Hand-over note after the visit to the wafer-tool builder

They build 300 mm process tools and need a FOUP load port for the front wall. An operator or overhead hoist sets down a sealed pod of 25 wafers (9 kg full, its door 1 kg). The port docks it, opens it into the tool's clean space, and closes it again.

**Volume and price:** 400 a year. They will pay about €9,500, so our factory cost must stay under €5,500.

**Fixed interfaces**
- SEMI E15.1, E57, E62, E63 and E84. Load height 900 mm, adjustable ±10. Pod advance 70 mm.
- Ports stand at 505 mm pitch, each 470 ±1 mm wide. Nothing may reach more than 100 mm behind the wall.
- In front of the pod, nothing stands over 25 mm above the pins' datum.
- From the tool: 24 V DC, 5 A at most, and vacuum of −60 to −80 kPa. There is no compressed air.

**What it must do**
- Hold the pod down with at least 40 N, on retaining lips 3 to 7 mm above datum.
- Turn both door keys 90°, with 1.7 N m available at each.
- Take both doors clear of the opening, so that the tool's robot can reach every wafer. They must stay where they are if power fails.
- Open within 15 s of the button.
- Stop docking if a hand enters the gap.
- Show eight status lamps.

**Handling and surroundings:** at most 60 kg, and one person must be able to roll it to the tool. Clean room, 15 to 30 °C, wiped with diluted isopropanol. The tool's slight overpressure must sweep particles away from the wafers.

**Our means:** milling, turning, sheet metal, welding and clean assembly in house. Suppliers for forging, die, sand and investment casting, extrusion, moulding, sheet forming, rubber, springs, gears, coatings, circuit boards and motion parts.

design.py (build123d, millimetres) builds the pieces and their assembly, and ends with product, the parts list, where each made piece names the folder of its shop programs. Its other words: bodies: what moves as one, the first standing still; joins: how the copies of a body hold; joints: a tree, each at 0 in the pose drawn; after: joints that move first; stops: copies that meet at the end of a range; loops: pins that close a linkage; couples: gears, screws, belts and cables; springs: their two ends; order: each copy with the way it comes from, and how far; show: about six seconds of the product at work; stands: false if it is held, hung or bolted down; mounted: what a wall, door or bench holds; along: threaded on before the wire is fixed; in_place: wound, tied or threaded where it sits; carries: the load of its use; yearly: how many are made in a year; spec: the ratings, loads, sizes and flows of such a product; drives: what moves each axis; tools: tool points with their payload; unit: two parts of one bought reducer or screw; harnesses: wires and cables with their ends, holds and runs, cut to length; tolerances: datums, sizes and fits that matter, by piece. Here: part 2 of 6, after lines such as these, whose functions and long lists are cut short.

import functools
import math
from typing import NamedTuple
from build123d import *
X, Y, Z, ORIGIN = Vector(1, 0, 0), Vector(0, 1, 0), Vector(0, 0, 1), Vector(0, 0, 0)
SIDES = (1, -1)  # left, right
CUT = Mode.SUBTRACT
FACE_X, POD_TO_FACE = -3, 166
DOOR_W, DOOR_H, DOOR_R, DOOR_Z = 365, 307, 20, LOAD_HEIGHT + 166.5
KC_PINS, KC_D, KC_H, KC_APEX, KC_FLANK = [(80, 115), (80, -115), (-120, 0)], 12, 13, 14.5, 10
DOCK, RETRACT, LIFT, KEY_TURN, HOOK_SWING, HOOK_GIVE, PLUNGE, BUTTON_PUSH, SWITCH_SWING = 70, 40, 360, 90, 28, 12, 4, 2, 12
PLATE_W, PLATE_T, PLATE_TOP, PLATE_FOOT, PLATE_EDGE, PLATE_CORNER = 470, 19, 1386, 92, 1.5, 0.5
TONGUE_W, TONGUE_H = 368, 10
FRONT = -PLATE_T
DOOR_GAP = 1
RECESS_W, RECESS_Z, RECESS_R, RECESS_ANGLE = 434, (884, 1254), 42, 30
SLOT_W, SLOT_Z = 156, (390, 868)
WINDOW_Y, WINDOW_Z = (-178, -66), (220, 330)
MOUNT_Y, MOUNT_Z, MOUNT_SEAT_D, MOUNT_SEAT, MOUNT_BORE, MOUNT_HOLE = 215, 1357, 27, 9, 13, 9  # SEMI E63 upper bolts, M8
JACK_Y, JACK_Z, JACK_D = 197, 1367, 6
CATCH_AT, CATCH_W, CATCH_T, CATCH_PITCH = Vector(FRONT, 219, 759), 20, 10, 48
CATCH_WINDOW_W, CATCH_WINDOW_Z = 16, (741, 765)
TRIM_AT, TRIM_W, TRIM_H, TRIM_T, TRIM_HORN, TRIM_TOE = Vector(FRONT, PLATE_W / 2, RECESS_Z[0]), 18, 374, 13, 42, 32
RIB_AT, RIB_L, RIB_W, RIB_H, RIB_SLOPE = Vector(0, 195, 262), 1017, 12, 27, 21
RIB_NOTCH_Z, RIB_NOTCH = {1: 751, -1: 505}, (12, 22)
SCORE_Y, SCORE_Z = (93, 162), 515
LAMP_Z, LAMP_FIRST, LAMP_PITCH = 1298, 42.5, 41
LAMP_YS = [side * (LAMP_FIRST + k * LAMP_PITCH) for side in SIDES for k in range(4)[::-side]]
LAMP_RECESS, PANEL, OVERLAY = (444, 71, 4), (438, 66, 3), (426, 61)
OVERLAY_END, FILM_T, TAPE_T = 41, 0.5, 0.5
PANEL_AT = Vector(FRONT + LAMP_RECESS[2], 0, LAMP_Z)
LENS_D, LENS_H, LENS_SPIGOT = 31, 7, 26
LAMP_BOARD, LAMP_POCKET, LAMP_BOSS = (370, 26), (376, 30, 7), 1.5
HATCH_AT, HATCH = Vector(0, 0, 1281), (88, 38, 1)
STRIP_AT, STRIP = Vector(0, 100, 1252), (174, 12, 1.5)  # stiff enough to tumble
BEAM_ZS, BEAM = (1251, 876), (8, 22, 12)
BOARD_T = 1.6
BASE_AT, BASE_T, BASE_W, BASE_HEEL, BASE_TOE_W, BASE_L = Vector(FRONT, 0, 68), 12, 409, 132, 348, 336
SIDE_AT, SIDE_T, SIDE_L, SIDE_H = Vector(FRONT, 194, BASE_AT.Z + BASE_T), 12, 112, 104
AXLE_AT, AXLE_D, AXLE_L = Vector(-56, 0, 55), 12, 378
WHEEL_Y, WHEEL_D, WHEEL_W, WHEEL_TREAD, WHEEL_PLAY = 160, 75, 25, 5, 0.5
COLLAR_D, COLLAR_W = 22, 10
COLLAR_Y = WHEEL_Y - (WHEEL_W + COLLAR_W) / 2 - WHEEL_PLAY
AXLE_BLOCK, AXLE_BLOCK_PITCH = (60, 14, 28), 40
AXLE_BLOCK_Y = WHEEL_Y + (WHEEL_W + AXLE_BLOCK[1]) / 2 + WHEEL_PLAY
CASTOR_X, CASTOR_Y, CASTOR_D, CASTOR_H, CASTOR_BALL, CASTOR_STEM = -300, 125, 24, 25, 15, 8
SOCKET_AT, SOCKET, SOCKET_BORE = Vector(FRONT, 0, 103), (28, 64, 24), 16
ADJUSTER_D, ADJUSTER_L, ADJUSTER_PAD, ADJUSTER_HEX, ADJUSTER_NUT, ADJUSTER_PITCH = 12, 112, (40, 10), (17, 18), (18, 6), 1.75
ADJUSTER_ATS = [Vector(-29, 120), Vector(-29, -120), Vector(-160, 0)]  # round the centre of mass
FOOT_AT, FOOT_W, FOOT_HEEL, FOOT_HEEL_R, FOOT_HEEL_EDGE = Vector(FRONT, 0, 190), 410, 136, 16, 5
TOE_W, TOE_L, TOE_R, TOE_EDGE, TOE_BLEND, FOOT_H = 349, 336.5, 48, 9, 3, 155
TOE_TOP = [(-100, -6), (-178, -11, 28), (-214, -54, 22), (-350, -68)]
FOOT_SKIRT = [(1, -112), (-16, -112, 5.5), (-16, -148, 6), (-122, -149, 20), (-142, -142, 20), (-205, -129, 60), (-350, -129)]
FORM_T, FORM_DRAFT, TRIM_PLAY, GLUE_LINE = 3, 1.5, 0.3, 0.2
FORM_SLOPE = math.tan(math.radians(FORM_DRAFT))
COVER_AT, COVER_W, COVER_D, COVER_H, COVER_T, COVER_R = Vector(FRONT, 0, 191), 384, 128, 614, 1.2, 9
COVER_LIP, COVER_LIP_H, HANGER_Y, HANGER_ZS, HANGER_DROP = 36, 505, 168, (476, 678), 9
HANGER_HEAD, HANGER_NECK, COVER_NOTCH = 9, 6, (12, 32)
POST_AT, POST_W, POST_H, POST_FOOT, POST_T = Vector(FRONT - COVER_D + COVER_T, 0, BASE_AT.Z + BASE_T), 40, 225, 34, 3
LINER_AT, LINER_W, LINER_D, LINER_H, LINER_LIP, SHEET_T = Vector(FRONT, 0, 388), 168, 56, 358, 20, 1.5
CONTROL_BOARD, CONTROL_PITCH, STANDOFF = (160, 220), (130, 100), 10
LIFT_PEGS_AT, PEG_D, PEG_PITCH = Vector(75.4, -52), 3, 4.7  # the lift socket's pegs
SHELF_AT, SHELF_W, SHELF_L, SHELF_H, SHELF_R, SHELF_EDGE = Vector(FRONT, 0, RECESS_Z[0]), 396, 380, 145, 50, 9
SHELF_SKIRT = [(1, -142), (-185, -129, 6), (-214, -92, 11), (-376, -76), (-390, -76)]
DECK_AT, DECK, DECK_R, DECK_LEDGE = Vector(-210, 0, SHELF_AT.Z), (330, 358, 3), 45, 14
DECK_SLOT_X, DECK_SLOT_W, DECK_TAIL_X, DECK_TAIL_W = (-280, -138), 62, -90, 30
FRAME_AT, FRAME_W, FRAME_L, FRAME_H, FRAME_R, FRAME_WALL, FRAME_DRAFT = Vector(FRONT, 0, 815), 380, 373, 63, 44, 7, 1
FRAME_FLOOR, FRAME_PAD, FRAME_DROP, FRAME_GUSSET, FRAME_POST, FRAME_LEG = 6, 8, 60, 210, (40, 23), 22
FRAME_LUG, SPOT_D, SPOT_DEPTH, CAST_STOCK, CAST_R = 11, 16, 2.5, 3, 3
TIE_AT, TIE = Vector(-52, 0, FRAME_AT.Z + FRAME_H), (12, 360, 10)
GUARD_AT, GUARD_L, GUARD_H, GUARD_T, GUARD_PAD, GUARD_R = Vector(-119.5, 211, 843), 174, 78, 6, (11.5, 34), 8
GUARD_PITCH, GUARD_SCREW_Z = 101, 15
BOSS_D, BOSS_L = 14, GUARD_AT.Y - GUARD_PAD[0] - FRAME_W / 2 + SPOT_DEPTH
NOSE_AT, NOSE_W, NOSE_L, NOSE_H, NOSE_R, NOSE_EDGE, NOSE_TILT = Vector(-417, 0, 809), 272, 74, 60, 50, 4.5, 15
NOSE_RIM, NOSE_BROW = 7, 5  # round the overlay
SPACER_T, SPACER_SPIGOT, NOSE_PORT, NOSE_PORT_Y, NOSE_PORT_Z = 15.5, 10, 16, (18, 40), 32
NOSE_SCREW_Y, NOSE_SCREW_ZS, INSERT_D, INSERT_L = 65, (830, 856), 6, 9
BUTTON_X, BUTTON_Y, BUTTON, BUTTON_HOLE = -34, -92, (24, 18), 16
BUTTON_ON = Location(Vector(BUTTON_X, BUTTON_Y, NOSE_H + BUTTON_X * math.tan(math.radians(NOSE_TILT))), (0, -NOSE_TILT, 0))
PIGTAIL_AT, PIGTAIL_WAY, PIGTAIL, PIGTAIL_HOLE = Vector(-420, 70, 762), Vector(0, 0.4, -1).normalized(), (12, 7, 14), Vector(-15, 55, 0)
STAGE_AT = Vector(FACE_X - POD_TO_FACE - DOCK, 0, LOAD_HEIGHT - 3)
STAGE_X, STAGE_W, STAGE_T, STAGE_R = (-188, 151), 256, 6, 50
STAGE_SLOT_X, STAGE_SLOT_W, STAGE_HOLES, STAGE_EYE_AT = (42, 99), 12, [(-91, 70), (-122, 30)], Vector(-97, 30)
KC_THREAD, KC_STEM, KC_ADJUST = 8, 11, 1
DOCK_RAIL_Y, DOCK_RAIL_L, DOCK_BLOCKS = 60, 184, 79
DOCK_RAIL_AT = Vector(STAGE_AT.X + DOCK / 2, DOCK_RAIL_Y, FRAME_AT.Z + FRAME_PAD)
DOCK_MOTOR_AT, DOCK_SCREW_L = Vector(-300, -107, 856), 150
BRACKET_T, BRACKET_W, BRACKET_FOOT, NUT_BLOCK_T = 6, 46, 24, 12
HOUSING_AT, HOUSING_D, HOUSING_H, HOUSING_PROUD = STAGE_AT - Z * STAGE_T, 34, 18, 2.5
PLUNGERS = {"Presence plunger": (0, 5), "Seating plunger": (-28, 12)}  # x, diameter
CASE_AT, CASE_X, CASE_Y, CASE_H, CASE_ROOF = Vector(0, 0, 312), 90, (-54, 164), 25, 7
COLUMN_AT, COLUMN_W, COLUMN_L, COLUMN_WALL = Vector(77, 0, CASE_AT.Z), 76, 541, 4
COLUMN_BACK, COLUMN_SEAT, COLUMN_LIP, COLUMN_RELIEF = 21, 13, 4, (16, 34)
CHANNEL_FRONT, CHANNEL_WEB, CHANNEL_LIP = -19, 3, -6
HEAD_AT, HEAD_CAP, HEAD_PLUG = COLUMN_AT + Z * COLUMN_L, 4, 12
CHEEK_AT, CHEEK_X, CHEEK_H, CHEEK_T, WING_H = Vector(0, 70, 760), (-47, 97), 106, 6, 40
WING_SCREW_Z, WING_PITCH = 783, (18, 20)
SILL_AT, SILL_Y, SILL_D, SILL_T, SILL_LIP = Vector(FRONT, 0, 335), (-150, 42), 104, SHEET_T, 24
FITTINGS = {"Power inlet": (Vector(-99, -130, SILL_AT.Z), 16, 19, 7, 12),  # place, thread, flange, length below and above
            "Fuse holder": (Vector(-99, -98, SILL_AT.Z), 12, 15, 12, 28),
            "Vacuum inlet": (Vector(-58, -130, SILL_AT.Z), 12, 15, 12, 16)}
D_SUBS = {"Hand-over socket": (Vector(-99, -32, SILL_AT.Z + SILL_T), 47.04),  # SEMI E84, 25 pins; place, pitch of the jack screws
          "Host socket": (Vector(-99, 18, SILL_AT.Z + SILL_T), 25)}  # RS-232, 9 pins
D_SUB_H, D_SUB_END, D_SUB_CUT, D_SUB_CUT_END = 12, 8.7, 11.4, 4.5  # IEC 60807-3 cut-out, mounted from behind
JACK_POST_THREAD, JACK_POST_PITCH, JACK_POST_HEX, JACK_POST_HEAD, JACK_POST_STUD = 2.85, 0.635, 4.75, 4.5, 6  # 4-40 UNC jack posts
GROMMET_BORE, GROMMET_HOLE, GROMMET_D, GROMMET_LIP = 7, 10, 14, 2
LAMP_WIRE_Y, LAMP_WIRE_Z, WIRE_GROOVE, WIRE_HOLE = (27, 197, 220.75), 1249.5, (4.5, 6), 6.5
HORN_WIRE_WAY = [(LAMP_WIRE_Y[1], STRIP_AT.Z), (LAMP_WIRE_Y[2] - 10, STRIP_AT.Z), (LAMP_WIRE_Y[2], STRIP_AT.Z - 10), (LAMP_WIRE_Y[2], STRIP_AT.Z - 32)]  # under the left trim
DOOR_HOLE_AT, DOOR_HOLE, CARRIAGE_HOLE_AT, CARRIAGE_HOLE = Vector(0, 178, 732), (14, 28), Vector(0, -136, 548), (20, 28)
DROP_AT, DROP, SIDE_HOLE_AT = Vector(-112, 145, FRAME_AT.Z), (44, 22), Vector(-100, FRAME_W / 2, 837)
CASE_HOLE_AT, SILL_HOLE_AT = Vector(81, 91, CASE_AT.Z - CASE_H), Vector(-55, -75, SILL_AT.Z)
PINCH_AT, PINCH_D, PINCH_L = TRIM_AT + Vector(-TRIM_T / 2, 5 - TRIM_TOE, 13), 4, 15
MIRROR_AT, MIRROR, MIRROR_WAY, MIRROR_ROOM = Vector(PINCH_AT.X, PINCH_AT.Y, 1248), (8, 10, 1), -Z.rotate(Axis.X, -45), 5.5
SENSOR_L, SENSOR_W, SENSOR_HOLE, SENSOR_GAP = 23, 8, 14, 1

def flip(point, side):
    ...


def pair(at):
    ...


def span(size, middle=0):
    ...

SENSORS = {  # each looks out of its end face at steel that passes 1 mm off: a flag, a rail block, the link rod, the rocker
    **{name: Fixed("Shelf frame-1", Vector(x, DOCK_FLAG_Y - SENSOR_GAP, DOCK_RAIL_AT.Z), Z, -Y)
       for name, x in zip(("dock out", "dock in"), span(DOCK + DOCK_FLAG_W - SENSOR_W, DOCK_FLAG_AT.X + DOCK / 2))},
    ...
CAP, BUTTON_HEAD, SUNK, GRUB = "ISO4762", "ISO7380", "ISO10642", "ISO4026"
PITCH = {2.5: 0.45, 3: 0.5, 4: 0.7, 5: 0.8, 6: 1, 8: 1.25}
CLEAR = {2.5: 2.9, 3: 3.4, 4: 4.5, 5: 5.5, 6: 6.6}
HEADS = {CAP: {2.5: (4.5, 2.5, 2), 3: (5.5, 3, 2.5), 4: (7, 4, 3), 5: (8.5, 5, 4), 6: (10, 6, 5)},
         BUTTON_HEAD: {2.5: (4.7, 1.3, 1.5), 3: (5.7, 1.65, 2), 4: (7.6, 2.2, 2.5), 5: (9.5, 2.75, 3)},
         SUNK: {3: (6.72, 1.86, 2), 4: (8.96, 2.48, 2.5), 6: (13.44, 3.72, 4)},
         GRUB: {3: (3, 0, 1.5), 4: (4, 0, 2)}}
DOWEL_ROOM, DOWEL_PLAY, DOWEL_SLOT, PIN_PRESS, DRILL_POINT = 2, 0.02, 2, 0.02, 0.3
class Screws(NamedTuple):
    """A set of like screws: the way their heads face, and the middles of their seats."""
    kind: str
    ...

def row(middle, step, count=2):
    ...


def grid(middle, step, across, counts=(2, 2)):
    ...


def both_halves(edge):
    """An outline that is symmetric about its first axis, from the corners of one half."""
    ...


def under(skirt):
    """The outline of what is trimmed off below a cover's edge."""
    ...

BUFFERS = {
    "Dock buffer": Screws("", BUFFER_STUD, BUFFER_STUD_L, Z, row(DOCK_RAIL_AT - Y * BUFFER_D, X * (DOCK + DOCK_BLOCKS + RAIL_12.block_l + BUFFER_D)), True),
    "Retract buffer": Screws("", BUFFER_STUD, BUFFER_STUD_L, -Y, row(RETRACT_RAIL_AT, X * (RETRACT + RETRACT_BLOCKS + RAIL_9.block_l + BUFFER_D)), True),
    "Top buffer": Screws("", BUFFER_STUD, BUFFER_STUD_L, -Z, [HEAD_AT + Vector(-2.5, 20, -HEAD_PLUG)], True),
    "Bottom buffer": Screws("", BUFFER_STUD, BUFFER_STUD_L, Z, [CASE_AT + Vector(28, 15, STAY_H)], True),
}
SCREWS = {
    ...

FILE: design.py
    **{name: Screws(SUNK, 3, length, SENSORS[ends[0]].up, [at + up * SENSOR_W + along * SENSOR_HOLE for _, at, up, along in map(SENSORS.get, ends)]) for name, length, *ends in (
        ("Dock sensor screw", 12, "dock out", "dock in"), ("Retract sensor screw", 12, "door shut", "door back"), ("Top sensor screw", 12, "lift up"),
        ("Bottom sensor screw", 12, "lift down"), ("Key sensor screw", 12, "keys home", "keys turned"), ("Clamp sensor screw", 16, "clamped"))},
}
WITH_WASHER = ("Adjusting nut screw", "Latch bracket screw", "Lift motor screw", "Motor slide screw", "Flag screw", "Dock flag screw", "Draw screw, thread lock")
DOWELS = {  # pairs of dowels, by their outer ends
    "Shelf dowel": Screws("", 8, 20, -X, pair((FRONT - 8, (FRAME_W - FRAME_POST[1]) / 2, 830))),
    "Belt case dowel": Screws("", 8, 20, X, row((8, 40, CASE_AT.Z - CASE_H / 2), Y * 130)),
    "Cheek dowel": Screws("", 5, 16, Y, row((COLUMN_AT.X, CHEEK_AT.Y + CHEEK_T, WING_SCREW_Z), X * WING_PITCH[0]), True),
    "Column dowel": Screws("", 5, 10, X, pair(HEAD_AT + Vector(COLUMN_SEAT + 3.5, 28, -HEAD_PLUG / 2))),  # these four make one beam of column and channel
    "Channel dowel": Screws("", 5, 10, -X, pair(HEAD_AT + Vector(CHANNEL_FRONT, 15, -HEAD_PLUG / 2))),
}
FASTENERS = SCREWS | BUFFERS | DOWELS


# Features


def across(axis, at):
    """The sketch plane square to an axis: y, z across x; x, z across y; x, y across z."""
    return Plane.YZ.offset(at) if axis == X else Plane.XZ.offset(-at) if axis == Y else Plane.XY.offset(at)


def facing(at, out, along=None):
    """The place of a piece whose own z points along out, and whose own x points along along."""
    return Plane(Vector(at), x_dir=along or (Y if abs(out.X) > 0.9 else X), z_dir=out).location


def slab(x, y, z, r=0, axis=Z, mode=Mode.ADD):
    """A pad or pocket between three pairs of limits, its corners rounded about the axis."""
    u, v, w = (y, z, x) if axis == X else (x, z, y) if axis == Y else (x, y, z)
    with BuildSketch(across(axis, min(w))) as outline:
        with Locations((sum(u) / 2, sum(v) / 2)):
            Rectangle(abs(u[1] - u[0]), abs(v[1] - v[0]))
        if r:
            fillet(outline.vertices(), r)
    extrude(outline.sketch, abs(w[1] - w[0]), dir=axis, mode=mode)


def prism(axis, corners, limits, mode=Mode.ADD):
    """An outline of corners (u, v, and a radius if rounded), extruded between two limits."""
    with BuildSketch(across(axis, min(limits))) as outline:
        Polygon(*[corner[:2] for corner in corners], align=None)
        for u, v, r in (corner for corner in corners if len(corner) > 2):
            fillet(outline.vertices().sort_by_distance((u, v, 0))[0], r)
    extrude(outline.sketch, abs(limits[1] - limits[0]), dir=axis, mode=mode)


def obround(axis, start, end, width, limits, mode=Mode.ADD):
    with BuildSketch(across(axis, min(limits))) as outline:
        SlotCenterPoint((Vector(start) + Vector(end)) / 2, end, width)
    extrude(outline.sketch, abs(limits[1] - limits[0]), dir=axis, mode=mode)


def folded(axis, corners, t, limits):
    """Sheet bent along a middle line; the inside radius is t, unless a corner gives its own."""
    with BuildSketch(across(axis, min(limits))) as section:
        with BuildLine() as middle:
            Polyline(*[corner[:2] for corner in corners])
            for u, v, r in ((*corner, t)[:3] for corner in corners[1:-1]):
                fillet(middle.vertices().sort_by_distance((u, v, 0))[0], r + t / 2)
        trace(line_width=t)
    extrude(section.sketch, abs(limits[1] - limits[0]), dir=axis)


def turned(corners, mode=Mode.ADD):
    """A profile of corners (radius, z, and a fillet if rounded), revolved about z."""
    with BuildSketch(Plane.XZ) as profile:
        Polygon(*[corner[:2] for corner in corners], align=None)
        for u, v, r in (corner for corner in corners if len(corner) > 2):
            fillet(profile.vertices().sort_by_distance((u, v, 0))[0], r)
    revolve(profile.sketch, Axis.Z, mode=mode)


def boss(points, way, d, length, mode=Mode.ADD):
    with Locations(*[facing(point, way) for point in points]):
        Cylinder(d / 2, length, align=(Align.CENTER, Align.CENTER, Align.MIN), mode=mode)


def drill(points, way, d, depth):
    boss(points, way, d, depth, CUT)


def hexagon(flats, limits, mode=Mode.ADD):
    with BuildSketch(Plane.XY.offset(limits[0])) as outline:
        RegularPolygon(flats / 2, 6, major_radius=False)
    extrude(outline.sketch, limits[1] - limits[0], mode=mode)


def tapped(origin, *names, past=3.2):
    """Tapped holes for these sets of screws in the piece that stands at origin, so many pitches past their tips."""
    for screws in (FASTENERS[name] for name in names):
        with Locations(*[facing(seat - origin, -out) for seat, out in screws.each()]):
            Cylinder(screws.d / 2, screws.length + past * PITCH[screws.d], align=(Align.CENTER, Align.CENTER, Align.MIN), mode=CUT)


def cleared(origin, *names, sink=0, wide=1):
    """Clearance holes for these sets of screws, countersunk for sunk heads, or counterbored sink deep."""
    for screws in (SCREWS[name] for name in names):
        head = HEADS[screws.kind][screws.d][0]
        with Locations(*[facing(seat - origin, out) for seat, out in screws.each()]):
            Cylinder(CLEAR[screws.d] / 2, screws.length, align=(Align.CENTER, Align.CENTER, Align.MAX), mode=CUT)
            if screws.kind == SUNK:
                Cone(screws.d / 2, head / 2, (head - screws.d) / 2, align=(Align.CENTER, Align.CENTER, Align.MAX), mode=CUT)
            elif sink:
                Cylinder((head + wide) / 2, sink, align=(Align.CENTER, Align.CENTER, Align.MIN), mode=CUT)


def reamed(origin, *names, pointed=False, play=0):
    """The seats of these pairs of dowels, with room past both ends; pointed ones end in the drill's cone."""
    for dowels in (DOWELS[name] for name in names):
        for seat, out in dowels.each():
            end, length = seat - origin + out * DOWEL_ROOM, dowels.length + 2 * DOWEL_ROOM
            drill([end], -out, dowels.d + play, length)
            if pointed:
                with Locations(facing(end, out), facing(end - out * length, -out)):
                    Cone((dowels.d + play) / 2, 0, DRILL_POINT * dowels.d, align=(Align.CENTER, Align.CENTER, Align.MIN), mode=CUT)


def hole_and_slot(origin, name):
    """What slips onto a pair of dowels: a close hole gives its place, a slot in line with the two its angle."""
    _, d, length, out, seats, _ = DOWELS[name]
    hole, slot = (seat - origin + out * DOWEL_ROOM for seat in seats)
    drill([hole], -out, d + DOWEL_PLAY, length)
    with BuildSketch(Plane(facing(slot, -out, slot - hole))) as outline:
        SlotCenterToCenter(DOWEL_SLOT, d + DOWEL_PLAY)
    extrude(outline.sketch, length, mode=CUT)


def drafted(x, width, r, z):
    """A block with round corners whose walls lean in by the forming draft; the sizes hold at its foot."""
    with BuildSketch(Plane.XY.offset(z[0])) as plan:
        with Locations((sum(x) / 2, 0)):
            RectangleRounded(x[1] - x[0], width, r)
    extrude(plan.sketch, z[1] - z[0], taper=FORM_DRAFT)


def folded_box(size, r):
    """A sheet box, open at z = 0, with four flanges, closed corners and a relief where the bends meet."""
    (length, width, high), t = size, SHEET_T
    for axis, wide, long in ((Y, length, width), (X, width, length)):
        half = (wide - t) / 2
        folded(axis, [(-half, 0), (-half, high - t / 2, r), (half, high - t / 2, r), (half, 0)], t, span(long - 2 * (r + t) - 1))
    for side in SIDES:
        slab((side * length / 2, side * (length / 2 - t)), span(width), (0, high - r - t - 1))
        slab(span(length - 2 * t - 1), (side * width / 2, side * (width / 2 - t)), (0, high - r - t - 1))


def other_hand(piece):
    with BuildPart() as mirrored:
        add(piece)
        mirror(about=Plane.XZ, mode=Mode.REPLACE)
    return mirrored.part


# Port plate and what it carries


def make_port_plate():
    half, low = PLATE_W / 2, PLATE_FOOT - TONGUE_H
    with BuildPart() as plate:
        slab((FRONT, 0), span(PLATE_W), (PLATE_FOOT, PLATE_TOP))
        chamfer(plate.edges().filter_by(Axis.Z) + plate.edges().filter_by(Axis.Y).group_by(Axis.Z)[-1], PLATE_EDGE)
        chamfer(plate.edges().filter_by(Axis.X), PLATE_CORNER)
        prism(X, [(-TONGUE_W / 2 - TONGUE_H, PLATE_FOOT), (-TONGUE_W / 2, low), (TONGUE_W / 2, low), (TONGUE_W / 2 + TONGUE_H, PLATE_FOOT)], (FRONT, 0))
        with BuildSketch(across(X, FRONT)):  # the pod's rim enters this recess
            with Locations((0, sum(RECESS_Z) / 2)):
                RectangleRounded(RECESS_W, RECESS_Z[1] - RECESS_Z[0], RECESS_R)
        extrude(amount=FACE_X - FRONT, taper=RECESS_ANGLE, mode=CUT)
        slab((FRONT, 0), span(DOOR_W + 2 * DOOR_GAP), span(DOOR_H + 2 * DOOR_GAP, DOOR_Z), DOOR_R + DOOR_GAP, X, CUT)
        slab((FRONT, 0), span(SLOT_W), SLOT_Z, 4, X, CUT)
        slab((FRONT, 0), WINDOW_Y, WINDOW_Z, 5, X, CUT)
        slab((FRONT, PANEL_AT.X), span(LAMP_RECESS[0]), span(LAMP_RECESS[1], LAMP_Z), 9, X, CUT)
        slab((FRONT, PANEL_AT.X + LAMP_POCKET[2]), span(LAMP_POCKET[0]), span(LAMP_POCKET[1], LAMP_Z), 4, X, CUT)
        boss([seat + X * BOARD_T for seat, _ in SCREWS["Lamp board screw"].each()], X, 7, LAMP_BOSS)
        slab((PANEL_AT.X, 0), span(HATCH[0] - 28), span(HATCH[1] - 10, HATCH_AT.Z + 2), 4, X, CUT)
        way = [(LAMP_WIRE_Y[0], HATCH_AT.Z), (LAMP_WIRE_Y[0], LAMP_WIRE_Z + 6), (LAMP_WIRE_Y[0] + 6, LAMP_WIRE_Z), (LAMP_WIRE_Y[1], LAMP_WIRE_Z)]
        for start, end in (((0, BEAM_ZS[0]), (0, HATCH_AT.Z)), *zip(way, way[1:])):
            obround(X, start, end, WIRE_GROOVE[0], (-WIRE_GROOVE[1], 0), CUT)  # wire channels
        drill([(0, LAMP_WIRE_Y[1], STRIP_AT.Z)], -X, WIRE_HOLE, PLATE_T)
        for start, end in zip(HORN_WIRE_WAY, HORN_WIRE_WAY[1:]):
            obround(X, start, end, WIRE_GROOVE[0], (FRONT, FRONT + WIRE_GROOVE[1]), CUT)
        obround(X, (0, SLOT_Z[1] - WIRE_HOLE), (0, BEAM_ZS[1]), WIRE_HOLE, (FRONT, 0), CUT)  # the lower beam sensor's leads are laid in
        for at, (width, length) in ((DOOR_HOLE_AT, DOOR_HOLE), (CARRIAGE_HOLE_AT, CARRIAGE_HOLE)):
            obround(X, *[(at.Y, z) for z in span(length, at.Z)], width, (FRONT, 0), CUT)
        obround(X, (SCORE_Y[0], SCORE_Z), (SCORE_Y[1], SCORE_Z), 6, (-3, 0), CUT)
        for side in SIDES:
            slab((FRONT, 0), span(CATCH_WINDOW_W, side * CATCH_AT.Y), CATCH_WINDOW_Z, 3.5, X, CUT)
            with Locations(facing((FRONT, side * MOUNT_Y, MOUNT_Z), -X)):
                CounterBoreHole(MOUNT_BORE / 2, MOUNT_SEAT_D / 2, MOUNT_SEAT)
            drill([(0, side * JACK_Y, JACK_Z)], -X, JACK_D, 12)
            drill([(FRONT, side * HANGER_Y, z) for z in HANGER_ZS], X, 4, PLATE_T)
        cleared(ORIGIN, "Recess screw", "Shelf screw", "Stay plate screw", "Belt case screw")
        cleared(ORIGIN, "Socket screw", "Lamp panel screw", sink=7)
        cleared(ORIGIN, "Base screw", sink=7, wide=5)
        tapped(ORIGIN, "Rib screw", "Trim screw", "Mount block screw", "Lamp board screw", "Hatch screw", "Wire strip screw", "Beam sensor screw", "Liner screw")
        tapped(ORIGIN, "Connector bracket screw", "Earth screw", "Valve screw", "Loop clip screw", "Inlet clip screw")
        reamed(ORIGIN, "Shelf dowel", "Belt case dowel")
    return plate.part


def make_rib(side):
    with BuildPart() as rib:
        prism(Y, [(0, 0), (4, 0), (RIB_H, RIB_SLOPE), (RIB_H, RIB_L - RIB_SLOPE), (4, RIB_L), (0, RIB_L)], span(RIB_W))
        slab((-RIB_NOTCH[0], RIB_NOTCH[0]), span(RIB_W), span(RIB_NOTCH[1], RIB_NOTCH_Z[side] - RIB_AT.Z), 4, Y, CUT)
        cleared(flip(RIB_AT, side), "Rib screw", sink=5)
        tapped(flip(RIB_AT, side), "Recess screw")
    return rib.part


def make_left_rib():
    return make_rib(1)


def make_right_rib():
    return make_rib(-1)


def make_left_trim():
    """The pinch beam rises from one trim's toe, crosses between mirrors in the two horns, and comes down to the other toe."""
    beam, seat, down = MIRROR_AT - TRIM_AT, MIRROR[2] * math.sqrt(2) - MIRROR_ROOM, LAMP_WIRE_Y[2] - TRIM_AT.Y
    with BuildPart() as trim:
        prism(X, [(0, 0), (0, TRIM_H), (-TRIM_HORN, TRIM_H), (-TRIM_HORN, TRIM_H - 14), (-TRIM_W, TRIM_H - 24, 26), (-TRIM_W, 14, 6), (-TRIM_TOE, 9), (-TRIM_TOE, 0)], (-TRIM_T, 0))
        chamfer(trim.faces().sort_by(Axis.X)[0].edges(), 1)
        obround(X, (down, HORN_WIRE_WAY[2][1] - TRIM_AT.Z), (down, 0), WIRE_GROOVE[0], (-WIRE_GROOVE[1], 0), CUT)  # wire channel
        room = [(-TRIM_HORN, MIRROR_ROOM), (seat, MIRROR_ROOM, 2.5), (MIRROR_ROOM, seat, 2.5), (MIRROR_ROOM, -TRIM_HORN), (-TRIM_HORN, -TRIM_HORN)]
        prism(X, [(beam.Y + y, beam.Z + z, *r) for y, z, *r in room], (2 - TRIM_T, 0), CUT)  # the mirror's seat and the light's way
        drill([PINCH_AT - TRIM_AT], -Z, PINCH_D + 0.1, PINCH_L)
        cleared(TRIM_AT, "Trim screw", sink=4)
    return trim.part


def make_right_trim():
    return other_hand(make_left_trim())


def make_mount_block():
    with BuildPart() as block:
        obround(X, (0, -CATCH_PITCH / 2), (0, CATCH_PITCH / 2), CATCH_W, (-CATCH_T, 0))
        chamfer(block.faces().sort_by(Axis.X)[0].edges(), 1)
        obround(X, (0, -11), (0, -1), MOUNT_HOLE, (-CATCH_T, 0), CUT)  # SEMI E63 middle bolt, M8
        drill([(0, 0, 11)], -X, JACK_D, CATCH_T)
        cleared(CATCH_AT, "Mount block screw", sink=2)
    return block.part


def make_mount_bush():
    bore, body, flange = MOUNT_HOLE / 2, MOUNT_BORE / 2 + 0.015, MOUNT_SEAT_D / 2 - 2
    with BuildPart() as bush:
        turned([(bore, MOUNT_SEAT - PLATE_T + 1), (body - 0.5, MOUNT_SEAT - PLATE_T + 1), (body, MOUNT_SEAT - PLATE_T + 2), (body, 0), (flange, 0), (flange, 4), (flange - 1, 5), (bore, 5)])
    return bush.part


def make_mount_socket():
    """The port rolls in over the tool's lowered datum post, which is then screwed up into this socket and centres it."""
    with BuildPart() as socket:
        slab((-SOCKET[0], 0), span(SOCKET[1]), span(SOCKET[2]))
        with Locations(facing((-SOCKET[0] / 2, 0, -SOCKET[2] / 2), -Z)):
            CounterSinkHole(SOCKET_BORE / 2, SOCKET_BORE / 2 + 1.5, counter_sink_angle=90)
        tapped(SOCKET_AT, "Socket screw")
    return socket.part


def make_height_adjuster():
    """Three of them raise the port off its wheels and set the load height. For rolling, a spanner winds them up under the base."""
    r, (pad, high) = ADJUSTER_D / 2, ADJUSTER_PAD
    with BuildPart() as adjuster:
        turned([(0, 0), (pad / 2, 0), (pad / 2, 4), (r + 5, high), (r, high), (r, ADJUSTER_L - 1), (r - 1, ADJUSTER_L), (0, ADJUSTER_L)])
        hexagon(ADJUSTER_HEX[0], (high, ADJUSTER_HEX[1]))
    return adjuster.part


def make_lamp_panel():
    with BuildPart() as panel:
        slab((-PANEL[2], 0), span(PANEL[0]), span(PANEL[1]), 7, X)
        drill([(0, y, 0) for y in LAMP_YS], -X, LENS_SPIGOT + 0.2, PANEL[2])
        tapped(PANEL_AT, "Lamp panel screw")
    return panel.part


def lamp_film(t):
    half, end = OVERLAY[0] / 2, OVERLAY_END / 2
    with BuildPart() as overlay:
        with BuildSketch() as outline:
            with BuildLine():
                for side in SIDES:
                    ThreePointArc((-half, side * end), (0, side * OVERLAY[1] / 2), (half, side * end))
                    Line((side * half, -end), (side * half, end))
            make_face()
            fillet(outline.vertices(), 4)
            with Locations(*[(y, 0) for y in LAMP_YS]):
                Circle(LENS_SPIGOT / 2 + 0.3, mode=CUT)
        extrude(amount=t)
    return overlay.part


def make_lamp_overlay():
    return lamp_film(FILM_T)


def make_overlay_tape():
    """Foam tape, so that the overlay can grow more than the panel."""
    return lamp_film(TAPE_T)


@functools.cache
def make_lens():
    with BuildPart() as lens:
        with BuildSketch(Plane.XZ):
            with BuildLine():
                Polyline((0, LENS_H), (0, -4), (LENS_SPIGOT / 2, -4), (LENS_SPIGOT / 2, 0), (LENS_D / 2, 0), (LENS_D / 2, 1))
                TangentArc((0, LENS_H), (LENS_D / 2, 1), tangent=(1, 0))
            make_face()
        revolve(axis=Axis.Z)
    return lens.part


def bare_board(size, holes, middle=(0, 0)):
    slab(span(size[0], middle[0]), span(size[1], middle[1]), (0, BOARD_T), 3)
    drill(holes, Z, 3.2, BOARD_T)


def make_lamp_board():
    with BuildPart() as board:
        bare_board(LAMP_BOARD, [(seat.Y, 0, 0) for seat, _ in SCREWS["Lamp board screw"].each()])
    return board.part


def make_hatch():
    with BuildPart() as hatch:
        slab((0, HATCH[2]), span(HATCH[0]), span(HATCH[1]), 4, X)
        cleared(HATCH_AT, "Hatch screw")
    return hatch.part


def make_wire_strip():
    with BuildPart() as strip:
        slab((0, STRIP[2]), span(STRIP[0]), span(STRIP[1]), 2, X)
        cleared(STRIP_AT, "Wire strip screw")
    return strip.part


def make_beam_sensor():
    """One end of the upright beam that finds a protruding wafer; it looks along -z."""
    with BuildPart() as sensor:
        slab((0, BEAM[0]), span(BEAM[1]), span(BEAM[2]), 1.5, X)
        boss([(BEAM[0] / 2 + 1, 0, -BEAM[2] / 2)], -Z, 4, 3)
        cleared(Z * BEAM_ZS[0], "Beam sensor screw", sink=1, wide=0.3)
    return sensor.part


def make_pinch_sensor():
    """One end of the beam that runs round the gap between pod and plate."""
    with BuildPart() as sensor:
        turned([(0, 0), (PINCH_D / 2, 0, 0.8), (PINCH_D / 2, PINCH_L), (0, PINCH_L)])
    return sensor.part


def make_pinch_mirror():
    with BuildPart() as glass:
        slab(span(MIRROR[0]), span(MIRROR[1]), (-MIRROR[2], 0))
    return glass.part


# Base, foot and lower cover


def make_base_plate():
    heel, toe = BASE_W / 2, BASE_TOE_W / 2
    with BuildPart() as base:
        edge = [(0, heel), (-BASE_HEEL, heel, 14), (-BASE_HEEL, toe, 6), (-BASE_L, toe, TOE_R + 1)]
        prism(Z, both_halves(edge), (0, BASE_T))
        slab((-SOCKET[0] - 6, 10), span(SOCKET[1]), (0, BASE_T), 6, mode=CUT)
        slab((-BASE_L + 30, -BASE_HEEL - 20), span(2 * CASTOR_Y - 50), (0, BASE_T), 20, mode=CUT)
        for side in SIDES:
            slab((AXLE_AT.X - FRONT - WHEEL_D / 2, 10), span(WHEEL_W + 4, side * (WHEEL_Y - 1)), (0, BASE_T), 5, mode=CUT)
            drill([(CASTOR_X - FRONT, side * CASTOR_Y, 0)], Z, CASTOR_STEM, BASE_T)
        drill([at - X * FRONT for at in ADJUSTER_ATS], Z, ADJUSTER_D, BASE_T)
        cleared(BASE_AT, "Side plate screw")
        tapped(BASE_AT, "Axle block screw", "Cover post screw", past=6)
        tapped(BASE_AT, "Foot side screw", "Foot front screw")
    return base.part


def make_side_plate():
    with BuildPart() as plate:
        prism(Y, [(0, 0), (0, SIDE_H), (-30, SIDE_H, 8), (-SIDE_L, 26, 8), (-SIDE_L, 0)], span(SIDE_T))
        tapped(SIDE_AT, "Side plate screw", "Base screw")
    return plate.part


def make_axle_block():
    top, origin = BASE_AT.Z - AXLE_AT.Z, AXLE_AT + Y * AXLE_BLOCK_Y
    with BuildPart() as block:
        slab(span(AXLE_BLOCK[0]), span(AXLE_BLOCK[1]), (top - AXLE_BLOCK[2], top), 3)
        drill([(0, -AXLE_BLOCK[1] / 2, 0)], Y, AXLE_D + 0.1, AXLE_BLOCK[1])
        cleared(origin, "Axle block screw", sink=2)
        tapped(origin, "Axle set screw")
    return block.part


def make_axle():
    with BuildPart() as axle:
        Cylinder(AXLE_D / 2, AXLE_L)
        chamfer(axle.edges().filter_by(GeomType.CIRCLE), 1)
    return axle.part


def make_collar():
    with BuildPart() as collar:
        boss([(0, -COLLAR_W / 2, 0)], Y, COLLAR_D, COLLAR_W)
        drill([(0, -COLLAR_W / 2, 0)], Y, AXLE_D + 0.04, COLLAR_W)
        tapped(AXLE_AT + Y * COLLAR_Y, "Collar set screw")
    return collar.part


def make_wheel():
    r, half, bore = WHEEL_D / 2 - WHEEL_TREAD, WHEEL_W / 2, AXLE_D / 2 + 0.1
    with BuildPart() as wheel:
        turned(both_halves([(bore, half), (13, half), (14, half - 4), (r - 5, half - 4), (r - 4, half - 1), (r, half - 1)]))
    return wheel.part


def make_wheel_tread():
    r, half = WHEEL_D / 2, WHEEL_W / 2 - 1
    with BuildPart() as tread:
        turned(both_halves([(r - WHEEL_TREAD, half), (r, half, WHEEL_TREAD - 1)]))
    return tread.part


def make_ball_castor():
    with BuildPart() as castor:
        turned([(0, BASE_T - 1), (CASTOR_STEM / 2, BASE_T - 1), (CASTOR_STEM / 2, 0), (CASTOR_D / 2, 0), (CASTOR_D / 2, 9 - CASTOR_H), (CASTOR_BALL / 2 + 1, 4.5 - CASTOR_H), (0, 4.5 - CASTOR_H)])
        with Locations((0, 0, CASTOR_BALL / 2 - CASTOR_H)):
            Sphere(CASTOR_BALL / 2)
    return castor.part


@functools.cache
def foot_form(inset):
    """The foot's skin as a solid, inset by so much: a heel under the lower cover and a stepped toe."""
    grown = FOOT_H * FORM_SLOPE - inset
    with BuildPart() as toe:
        drafted((-TOE_L - grown, TOE_R + 20), TOE_W + 2 * grown, TOE_R + grown, (-FOOT_H, 0))
        (x0, z0), (x1, z1, crest), (x2, z2, hollow), (x3, z3) = TOE_TOP
        shift = inset * 0.45
        prism(Y, [(100, z0 - inset + (100 - x0) * (z0 - z1) / (x0 - x1)), (x1 + shift, z1 - inset, crest - inset), (x2 + shift, z2 - inset, hollow + inset), (x3, z3 - inset), (x3, 30), (100, 30)], span(FOOT_W), CUT)
        slab((x0, 100), span(FOOT_W), (-FOOT_H, 30), mode=CUT)
        top = [face for face in toe.faces() if face.normal_at().Z > 0.3]
        rim = [edge for face in top for edge in face.edges() if sum(edge in other.edges() for other in top) == 1 and edge.center().X < x0 - 1]
        fillet(rim, TOE_EDGE - inset)
    with BuildPart() as form:
        drafted((-FOOT_HEEL - grown, FOOT_HEEL_R + 20), FOOT_W + 2 * grown, FOOT_HEEL_R + grown, (-FOOT_H, -inset))
        fillet(form.edges().group_by(Axis.Z)[-1], FOOT_HEEL_EDGE - inset)
        add(toe.part)
        fillet([edge for edge in form.edges(Select.NEW) if edge.center().Z > 1 - FOOT_H], TOE_BLEND + inset)
    return form.part


FOOT_WINDOW = both_halves([(20, COVER_W / 2 - 20), (0.5 - COVER_D, COVER_W / 2 - 20, 10)])  # under the lower cover


def make_foot_cover():
    with BuildPart() as cover:
        add(foot_form(0))
        add(foot_form(FORM_T), mode=CUT)
        slab((-TRIM_PLAY, 100), span(PLATE_W), (-FOOT_H, 0), mode=CUT)
        prism(Y, under(FOOT_SKIRT), span(PLATE_W), CUT)
        prism(Z, FOOT_WINDOW, (-2 * FORM_T, 0), CUT)
        cleared(FOOT_AT, "Foot side screw", "Foot front screw")
    return cover.part

def make_cover_post():
    with BuildPart() as post:
        folded(Y, [(POST_FOOT, POST_T / 2), (POST_T / 2, POST_T / 2, 4), (POST_T / 2, POST_H)], POST_T, span(POST_W))
        cleared(POST_AT, "Cover post screw")
        tapped(POST_AT, "Lower cover screw")
    return post.part


def make_lower_cover():
    half, back, front = (COVER_W - COVER_T) / 2, -COVER_T / 2, COVER_T / 2 - COVER_D
    with BuildPart() as cover:
        edge = [(back, COVER_W / 2 - COVER_LIP), (back, half), (front, half, COVER_R)]
        folded(Z, both_halves(edge), COVER_T, (0, COVER_H))
        slab((-3 * COVER_T, 0), span(COVER_W), (COVER_LIP_H, COVER_H), mode=CUT)
        for side in SIDES:  # the shelf's gussets pass here
            slab(span(2 * COVER_NOTCH[0], -COVER_D), span(2 * COVER_NOTCH[0], side * COVER_W / 2), (COVER_H - COVER_NOTCH[1], COVER_H), mode=CUT)
        for y, z in ((side * HANGER_Y, z - COVER_AT.Z) for side in SIDES for z in HANGER_ZS):  # keyholes
            obround(X, (y, z - 0.2), (y, z - HANGER_DROP), HANGER_NECK + 0.4, (-COVER_T, 0), CUT)
            drill([(0, y, z - HANGER_DROP)], -X, HANGER_HEAD + 1.5, COVER_T)
        cleared(COVER_AT, "Lower cover screw")
    return cover.part


def make_hanger_stud():
    neck, head = COVER_T + 0.2, HANGER_HEAD / 2
    with BuildPart() as stud:
        turned([(0, -16), (1.6, -16), (2, -15.6), (2, -1.5), (1.5, -1.5), (1.5, 0), (HANGER_NECK / 2, 0), (HANGER_NECK / 2, neck), (head, neck), (head, neck + 2.5), (head - 0.5, neck + 3), (0, neck + 3)])
        slab(span(HANGER_HEAD), span(1.6), (neck + 1.5, neck + 3), mode=CUT)
    return stud.part


def make_slot_liner():
    half, t = (LINER_W - SHEET_T) / 2, SHEET_T
    with BuildPart() as liner:
        edge = [(-t / 2, LINER_W / 2 + LINER_LIP), (-t / 2, half), (t / 2 - LINER_D, half)]
        folded(Z, both_halves(edge), t, (0, LINER_H))
        cleared(LINER_AT, "Liner screw", "Standoff screw")
        tapped(LINER_AT, "Bottom sensor screw")
        drill([(t + SENSOR_W - LINER_D, -LINER_W / 2, SENSORS["lift down"].at.Z - LINER_AT.Z)], Y, 11, t)
    return liner.part


def make_controller_board():
    with BuildPart() as board:
        bare_board(CONTROL_BOARD, grid(ORIGIN, X * CONTROL_PITCH[0], Y * CONTROL_PITCH[1], (2, 3)))
        drill(row(LIFT_PEGS_AT, Y * PEG_PITCH), Z, PEG_D, BOARD_T)
    return board.part


def make_connector_bracket():
    """The tool's leads come in through the plate's window and plug in from below."""
    mid = SILL_T / 2
    with BuildPart() as bracket:
        folded(Y, [(-mid, SILL_LIP), (-mid, mid), (-SILL_D, mid)], SILL_T, SILL_Y)
        for at, d, *_ in FITTINGS.values():
            drill([at - SILL_AT], Z, d + 0.2, SILL_T)
        for at, pitch in D_SUBS.values():
            slab(span(D_SUB_CUT, at.X - FRONT), span(pitch - D_SUB_CUT_END, at.Y), (0, SILL_T), 2, mode=CUT)
            obround(Z, *[(at.X - FRONT, y) for y in span(pitch, at.Y)], JACK_POST_THREAD + 0.25, (0, SILL_T), CUT)
        drill([SILL_HOLE_AT - SILL_AT], Z, GROMMET_HOLE, SILL_T)
        cleared(SILL_AT, "Connector bracket screw")
    return bracket.part


# Shelf


SPACER_SEATS = [*[(Vector(seat.X, out.Y * (FRAME_W / 2 - SPOT_DEPTH), seat.Z), out) for seat, out in SCREWS["Guard screw"].each()],
                *[(Vector(FRONT - FRAME_L + SPOT_DEPTH, seat.Y, seat.Z), -X) for seat, _ in SCREWS["Nose screw"].each()]]
FRAME_PADS = [*[(span(DOCK_RAIL_L + 28, DOCK_RAIL_AT.X - FRONT), (side * (DOCK_RAIL_Y - 18), side * (DOCK_RAIL_Y + 10))) for side in SIDES],
              *[(span(SENSOR_W + 2, seat.X - FRONT), (seat.Y - 5, -DOCK_RAIL_Y)) for seat in SCREWS["Dock sensor screw"].seats],
              (span(BRACKET_FOOT + 6, DOCK_MOTOR_AT.X - FRONT + BRACKET_FOOT / 2), (DOCK_MOTOR_AT.Y - BRACKET_W / 2 - 3, -DOCK_RAIL_Y))]
TOOLING_HOLES = [Vector(x, side * y) for x, y in ((-320, 100), (-66, 105)) for side in SIDES]
TIE_SEAT = (span(TIE[0] + 1, TIE_AT.X - FRONT), span(TIE[1] + 2 * CAST_R + 1))


def rounded_off(sketch, r):
    """Fillets every sharp corner of a sketch."""
    ways = {corner: [edge.tangent_at(corner.center()) for edge in sketch.edges() if corner in edge.vertices()] for corner in sketch.vertices()}
    fillet([corner for corner, (a, b) in ways.items() if a.cross(b).length > 0.01], r)


def shelf_casting():
    """The shelf frame as it leaves the sand: a tub on two gussets, parted under its floor, with stock on rim, pads and rear."""
    half, top, guard_x = FRAME_W / 2, FRAME_H + CAST_STOCK, GUARD_AT.X - GUARD_PITCH / 2 - FRONT
    with BuildPart() as casting:
        with BuildSketch():
            with Locations((FRAME_R - FRAME_L / 2, 0)):
                RectangleRounded(FRAME_L + 2 * FRAME_R, FRAME_W, FRAME_R)
        extrude(amount=top, taper=FRAME_DRAFT)
        with BuildSketch(Plane.XY.offset(top)) as room:
            with Locations((FRAME_R - FRAME_L / 2, 0)):
                RectangleRounded(FRAME_L + 2 * (FRAME_R - FRAME_WALL), FRAME_W - 2 * FRAME_WALL, FRAME_R - FRAME_WALL)
            for side in SIDES:
                post = [(3 * FRAME_R, half), (-FRAME_POST[0] - 1.5 * FRAME_POST[1], half), (-FRAME_POST[0], half - FRAME_POST[1]), (3 * FRAME_R, half - FRAME_POST[1])]
                Polygon(*[(x, side * y) for x, y in post[::side]], align=None, mode=CUT)
                SlotCenterPoint((guard_x, side * half), (guard_x, side * (half - 2 * FRAME_WALL)), FRAME_LUG, mode=CUT)
            for x, y in ((seat.X - FRONT, seat.Y) for seat in SCREWS["Deck screw"].seats if seat.X < TIE_AT.X - 1):
                SlotCenterPoint((x, math.copysign(half, y)) if abs(y) > DECK[1] / 2 - DECK_LEDGE else (-FRAME_L, y), (x, y), FRAME_LUG, mode=CUT)
            rounded_off(room, CAST_R + 1.5)
        extrude(amount=FRAME_FLOOR - top, taper=FRAME_DRAFT, mode=CUT)
        fillet(casting.edges().group_by(Axis.Z)[1], CAST_R)
        with BuildSketch(Plane.XY.offset(FRAME_FLOOR)) as pads:
            for x, y in FRAME_PADS:
                with Locations((sum(x) / 2, sum(y) / 2)):
                    Rectangle(x[1] - x[0], abs(y[1] - y[0]))
            rounded_off(pads, CAST_R)
        extrude(amount=FRAME_PAD + CAST_STOCK - FRAME_FLOOR, taper=10)
        floor = max(casting.faces().filter_by(lambda face: face.normal_at().Z > 0.99), key=lambda face: face.area)
        fillet(floor.inner_wires().edges(), CAST_R - 0.8)
        with BuildPart(mode=Mode.PRIVATE) as gusset:
            with BuildSketch() as plan:
                Polygon((FRAME_R, half + FRAME_R), (-FRAME_L, half + FRAME_R), (-FRAME_L, half - FRAME_WALL - 1), (-FRAME_LEG, half - FRAME_WALL - 1), (-FRAME_LEG, half - FRAME_POST[1]), (FRAME_R, half - FRAME_POST[1]), align=None)
                rounded_off(plan, CAST_R)
            extrude(amount=-FRAME_DROP, taper=FRAME_DRAFT)
            slab(span(3 * FRAME_L), (0, FRAME_W), (0, FRAME_FLOOR))
            fillet(gusset.faces().filter_by(Axis.Z).sort_by(Axis.Z)[1].inner_wires().edges(), CAST_R)
            split(bisect_by=Plane.XY, keep=Keep.BOTTOM)
            split(bisect_by=Plane(Y * half, z_dir=Y.rotate(Axis.X, -FRAME_DRAFT)), keep=Keep.BOTTOM)
            prism(Y, [(-FRAME_GUSSET, 0), (-2 * FRAME_L, 0), (-2 * FRAME_L, -FRAME_DROP), (-FRAME_LEG - 6, -FRAME_DROP)], span(2 * FRAME_W), CUT)
        add([gusset.part, other_hand(gusset.part)])
        with BuildSketch(Plane.XY.offset(FRAME_FLOOR)):
            RectangleRounded(2 * LINER_D, LINER_W, 10)  # the carriage rises through here
            with Locations([(DROP_AT.X - FRONT, side * DROP_AT.Y) for side in SIDES]):
                SlotOverall(*DROP)
        extrude(amount=-FRAME_FLOOR, taper=2 * FRAME_DRAFT, mode=CUT)
        split(bisect_by=Plane.YZ.offset(CAST_STOCK + 1).rotated((0, -FRAME_DRAFT, 0)), keep=Keep.BOTTOM)
        split(bisect_by=Plane.YZ.offset(CAST_STOCK + 1).rotated((0, FRAME_DRAFT, 0)), keep=Keep.BOTTOM)
    return casting.part


def make_shelf_frame():
    with BuildPart() as frame:
        add(shelf_casting())
        split(bisect_by=Plane.YZ, keep=Keep.BOTTOM)
        split(bisect_by=Plane.XY.offset(FRAME_H), keep=Keep.BOTTOM)
        for x, y in FRAME_PADS:
            slab(span(x[1] - x[0] + 8, sum(x) / 2), span(abs(y[1] - y[0]) + 8, sum(y) / 2), (FRAME_PAD, FRAME_H), mode=CUT)
        slab(*TIE_SEAT, (FRAME_H - TIE[2], FRAME_H), CAST_R, mode=CUT)
        for seat, out in SPACER_SEATS:
            drill([seat - FRAME_AT], out, SPOT_D, SPOT_DEPTH)
        for side in SIDES:
            drill([flip(SIDE_HOLE_AT, side) - FRAME_AT], Y * -side, SPOT_D, FRAME_WALL + 2)
        nose_port(FRAME_AT, (-FRAME_L, FRAME_WALL + 2 - FRAME_L))
        drill(TOOLING_HOLES, Z, CLEAR[6], FRAME_FLOOR)
        cleared(FRAME_AT, "Nose screw")
        hole_and_slot(FRAME_AT, "Shelf dowel")
        tapped(FRAME_AT, "Shelf screw", "Tie bar screw", "Deck screw")
        tapped(FRAME_AT, "Dock rail screw", "Dock buffer", "Dock bracket screw", "Guard screw", "Dock sensor screw", "Shelf clip screw", past=12)
    return frame.part


def make_tie_bar():
    with BuildPart() as bar:
        slab(span(TIE[0]), span(TIE[1]), (-TIE[2], 0))
        cleared(TIE_AT, "Tie bar screw")
        tapped(TIE_AT, "Deck screw", past=10)
        tapped(TIE_AT, "Top sensor screw")
    return bar.part


@functools.cache
def shelf_form(inset):
    """The shelf cover's skin as a solid, inset by so much, with the sunk seat of the deck."""
    grown = SHELF_H * FORM_SLOPE - inset
    with BuildPart() as form:
        drafted((-SHELF_L - grown, SHELF_R + 20), SHELF_W + 2 * grown, SHELF_R + grown, (-SHELF_H, -inset))
        fillet(form.edges().group_by(Axis.Z)[-1], SHELF_EDGE - inset)
        play = 0.5 + 1.1 * inset
        with BuildPart(mode=CUT) as seat:
            slab(span(DECK[0] + 2 * play, DECK_AT.X - FRONT), span(DECK[1] + 2 * play), (-DECK[2] - inset, 0), DECK_R + play)
            fillet(seat.edges().group_by(Axis.Z)[0], 0.4 + 1.15 * inset)
    return form.part


def nose_port(origin, x):
    """The wires' way from the shelf into the nose."""
    z = NOSE_AT.Z + NOSE_PORT_Z - origin.Z
    obround(X, (NOSE_PORT_Y[0], z), (NOSE_PORT_Y[1], z), NOSE_PORT, x, CUT)


SHELF_WINDOW = both_halves([(x, DECK[1] / 2 - DECK_LEDGE, DECK_R - DECK_LEDGE) for x in span(DECK[0] - 2 * DECK_LEDGE, DECK_AT.X - FRONT)])
LEAD_SLOT, LEAD_SLOT_W = [(x, SIDE_HOLE_AT.Z - SHELF_AT.Z) for x in span(10, SIDE_HOLE_AT.X + 4 - FRONT)], 8  # the leads' plugs pass it


def make_shelf_cover():
    with BuildPart() as cover:
        add(shelf_form(0))
        add(shelf_form(FORM_T), mode=CUT)
        slab((-TRIM_PLAY, 100), span(PLATE_W), (-SHELF_H, 0), mode=CUT)
        prism(Y, under(SHELF_SKIRT), span(PLATE_W), CUT)
        prism(Z, SHELF_WINDOW, (-10, 0), CUT)
        for seat, out in SCREWS["Guard screw"].each():
            drill([seat - SHELF_AT], -out, BOSS_D + 1.5, 15)
        for seat, out in SCREWS["Nose screw"].each():
            drill([seat - SHELF_AT], -out, BOSS_D + 1.5, 25)
        nose_port(SHELF_AT, span(12, -SHELF_L))
        obround(Y, *LEAD_SLOT, LEAD_SLOT_W, span(PLATE_W), CUT)
        drill([seat - SHELF_AT for seat in SCREWS["Deck screw"].seats], -Z, 4.5, 10)
    return cover.part


def make_deck():
    with BuildPart() as deck:
        slab(span(DECK[0]), span(DECK[1]), (-DECK[2], 0), DECK_R)
        slab([x - DECK_AT.X for x in DECK_SLOT_X], span(DECK_SLOT_W), (-DECK[2], 0), 6, mode=CUT)
        slab((0, DECK_TAIL_X - DECK_AT.X), span(DECK_TAIL_W), (-DECK[2], 0), 3, mode=CUT)
        cleared(DECK_AT, "Deck screw")
    return deck.part


def make_side_guard():
    """Its outer face lies on y = 0."""
    half = GUARD_L / 2
    with BuildPart() as guard:
        prism(Y, [(-half, 0), (half, 0), (half, GUARD_H, GUARD_R), (-half, GUARD_H, GUARD_R)], (-GUARD_T, 0))
        prism(X, [(-GUARD_T, 0), (-GUARD_PAD[0], 0), (-GUARD_PAD[0], GUARD_PAD[1]), (-GUARD_T, GUARD_PAD[1] + 5.5)], span(GUARD_L))
        chamfer(guard.faces().sort_by(Axis.Y)[-1].edges(), 1)
        cleared(GUARD_AT, "Guard screw", sink=6, wide=2.5)
    return guard.part


@functools.cache
def make_cover_spacer():
    """It reaches through the shelf cover, and holds a guard or the nose off the frame."""
    with BuildPart() as spacer:
        boss([ORIGIN], Z, BOSS_D, BOSS_L)
        chamfer(spacer.edges().filter_by(GeomType.CIRCLE), 0.4)
        Hole(CLEAR[5] / 2)
    return spacer.part


@functools.cache
def nose_form(inset):
    """The nose's skin as a solid, inset by so much; its top slopes toward the operator."""
    slope, top = math.tan(math.radians(NOSE_TILT)), NOSE_H - inset / math.cos(math.radians(NOSE_TILT))
    with BuildPart() as form:
        drafted((inset - NOSE_L, NOSE_R + 10), NOSE_W - 2 * inset, NOSE_R - inset, (0, NOSE_H + 5))
        prism(Y, [(0, top), (-NOSE_L, top - NOSE_L * slope), (-NOSE_L, 2 * NOSE_H), (2 * NOSE_R, 2 * NOSE_H), (2 * NOSE_R, 0), (0, 0)], span(NOSE_W), CUT)
        roof = max(form.faces(), key=lambda face: face.normal_at().Z)
        fillet([edge for edge in roof.edges() if edge.center().X < -1], NOSE_EDGE - inset)
    return form.part


def make_nose():
    with BuildPart() as nose:
        add(nose_form(0))
        add(nose_form(FORM_T), mode=CUT)
        slab((-GLUE_LINE, 10), span(PLATE_W), (0, NOSE_H), mode=CUT)
        with Locations(BUTTON_ON):
            Hole(BUTTON_HOLE / 2 + 0.1, 2 * FORM_T)
    return nose.part


def make_nose_overlay():
    """About the button, in the plane of the nose's top."""
    run = math.cos(math.radians(NOSE_TILT))
    back, front, r = (-NOSE_BROW - BUTTON_X) / run, (NOSE_RIM - NOSE_L - BUTTON_X) / run, NOSE_R - NOSE_RIM + 1
    right, left = span(NOSE_W - 2 * NOSE_RIM, -BUTTON_Y)
    with BuildPart() as overlay:
        prism(Z, [(back, left, 1), (front, left, r), (front, right, r), (back, right, 1)], (0, FILM_T))
        slab(span(BUTTON[0] + 0.6), span(BUTTON[1] + 0.6), (0, FILM_T), 1.5, mode=CUT)
    return overlay.part


INSERT_ATS = [Vector(NOSE_AT.X + SPACER_T, seat.Y, seat.Z) for seat, _ in SCREWS["Nose screw"].each()]


def make_nose_spacer():
    half, lean = NOSE_W / 2, NOSE_H * FORM_SLOPE
    with BuildPart() as spacer:
        edge = [(half - FORM_T - GLUE_LINE - z * FORM_SLOPE, z, 2) for z in (FORM_T, NOSE_H - 7)]
        prism(X, edge + [(-y, z, r) for y, z, r in edge[::-1]], (-SPACER_SPIGOT, 0))
        prism(X, [(-half, 0), (half, 0), (half - lean, NOSE_H, NOSE_EDGE), (lean - half, NOSE_H, NOSE_EDGE)], (0, SPACER_T))
        chamfer(spacer.faces().filter_by(Axis.X).sort_by(Axis.X)[1].outer_wire().edges(), 1)
        nose_port(NOSE_AT, (-SPACER_SPIGOT, SPACER_T))
        drill([at - NOSE_AT for at in INSERT_ATS], -X, INSERT_D, INSERT_L + 2)
        tapped(NOSE_AT, "Nose floor screw")
    return spacer.part


def make_nose_floor():
    inset = FORM_T + 0.4
    half = NOSE_W / 2 - inset
    with BuildPart() as floor:
        prism(Z, [(-0.2, half), (inset - NOSE_L, half, NOSE_R - inset), (inset - NOSE_L, -half, NOSE_R - inset), (-0.2, -half)], (0, FORM_T))
        cleared(NOSE_AT, "Nose floor screw")
        drill([PIGTAIL_HOLE], Z, 5, FORM_T)
    return floor.part


def make_button_body():
    with BuildPart() as body:
        slab(span(BUTTON[0]), span(BUTTON[1]), (0, 2), 1.5)
        boss([ORIGIN], -Z, BUTTON_HOLE, 28)
        slab(span(BUTTON[0] - 1.8), span(BUTTON[1] - 1.8), (0.5, 2), 1, mode=CUT)
        drill([Z], -Z, 10.1, 14)
    return body.part


def make_button_cap():
    with BuildPart() as cap:
        slab(span(BUTTON[0] - 2), span(BUTTON[1] - 2), (0.5 + BUTTON_PUSH, 4.5), 1)
        fillet(cap.edges().group_by(Axis.Z)[-1], 0.8)
        boss([Z * 3], -Z, 10, 12)
    return cap.part


# Stage


def make_stage_plate():
    with BuildPart() as stage:
        slab(STAGE_X, span(STAGE_W), (-STAGE_T, 0), STAGE_R)
        chamfer(stage.edges().group_by(Axis.Z)[-1], 0.5)
        slab(STAGE_SLOT_X, span(STAGE_SLOT_W), (-STAGE_T, 0), 2.5, mode=CUT)
        drill([(x, y, 0) for x, y in KC_PINS], -Z, KC_THREAD, STAGE_T)
        drill([(x, side * y, 0) for x, y in STAGE_HOLES for side in SIDES], -Z, 5, STAGE_T)  # for the info pads' lock-out pins
        drill([STAGE_EYE_AT], -Z, 3, STAGE_T)
        drill([ORIGIN], -Z, HOUSING_D + 0.2, STAGE_T)
        x, d = PLUNGERS["Seating plunger"]
        drill([(x, 0, 0)], -Z, d + 2, STAGE_T)
        cleared(STAGE_AT, "Stage screw", "Sensor housing screw")
        tapped(STAGE_AT, "Stage lid screw")
    return stage.part
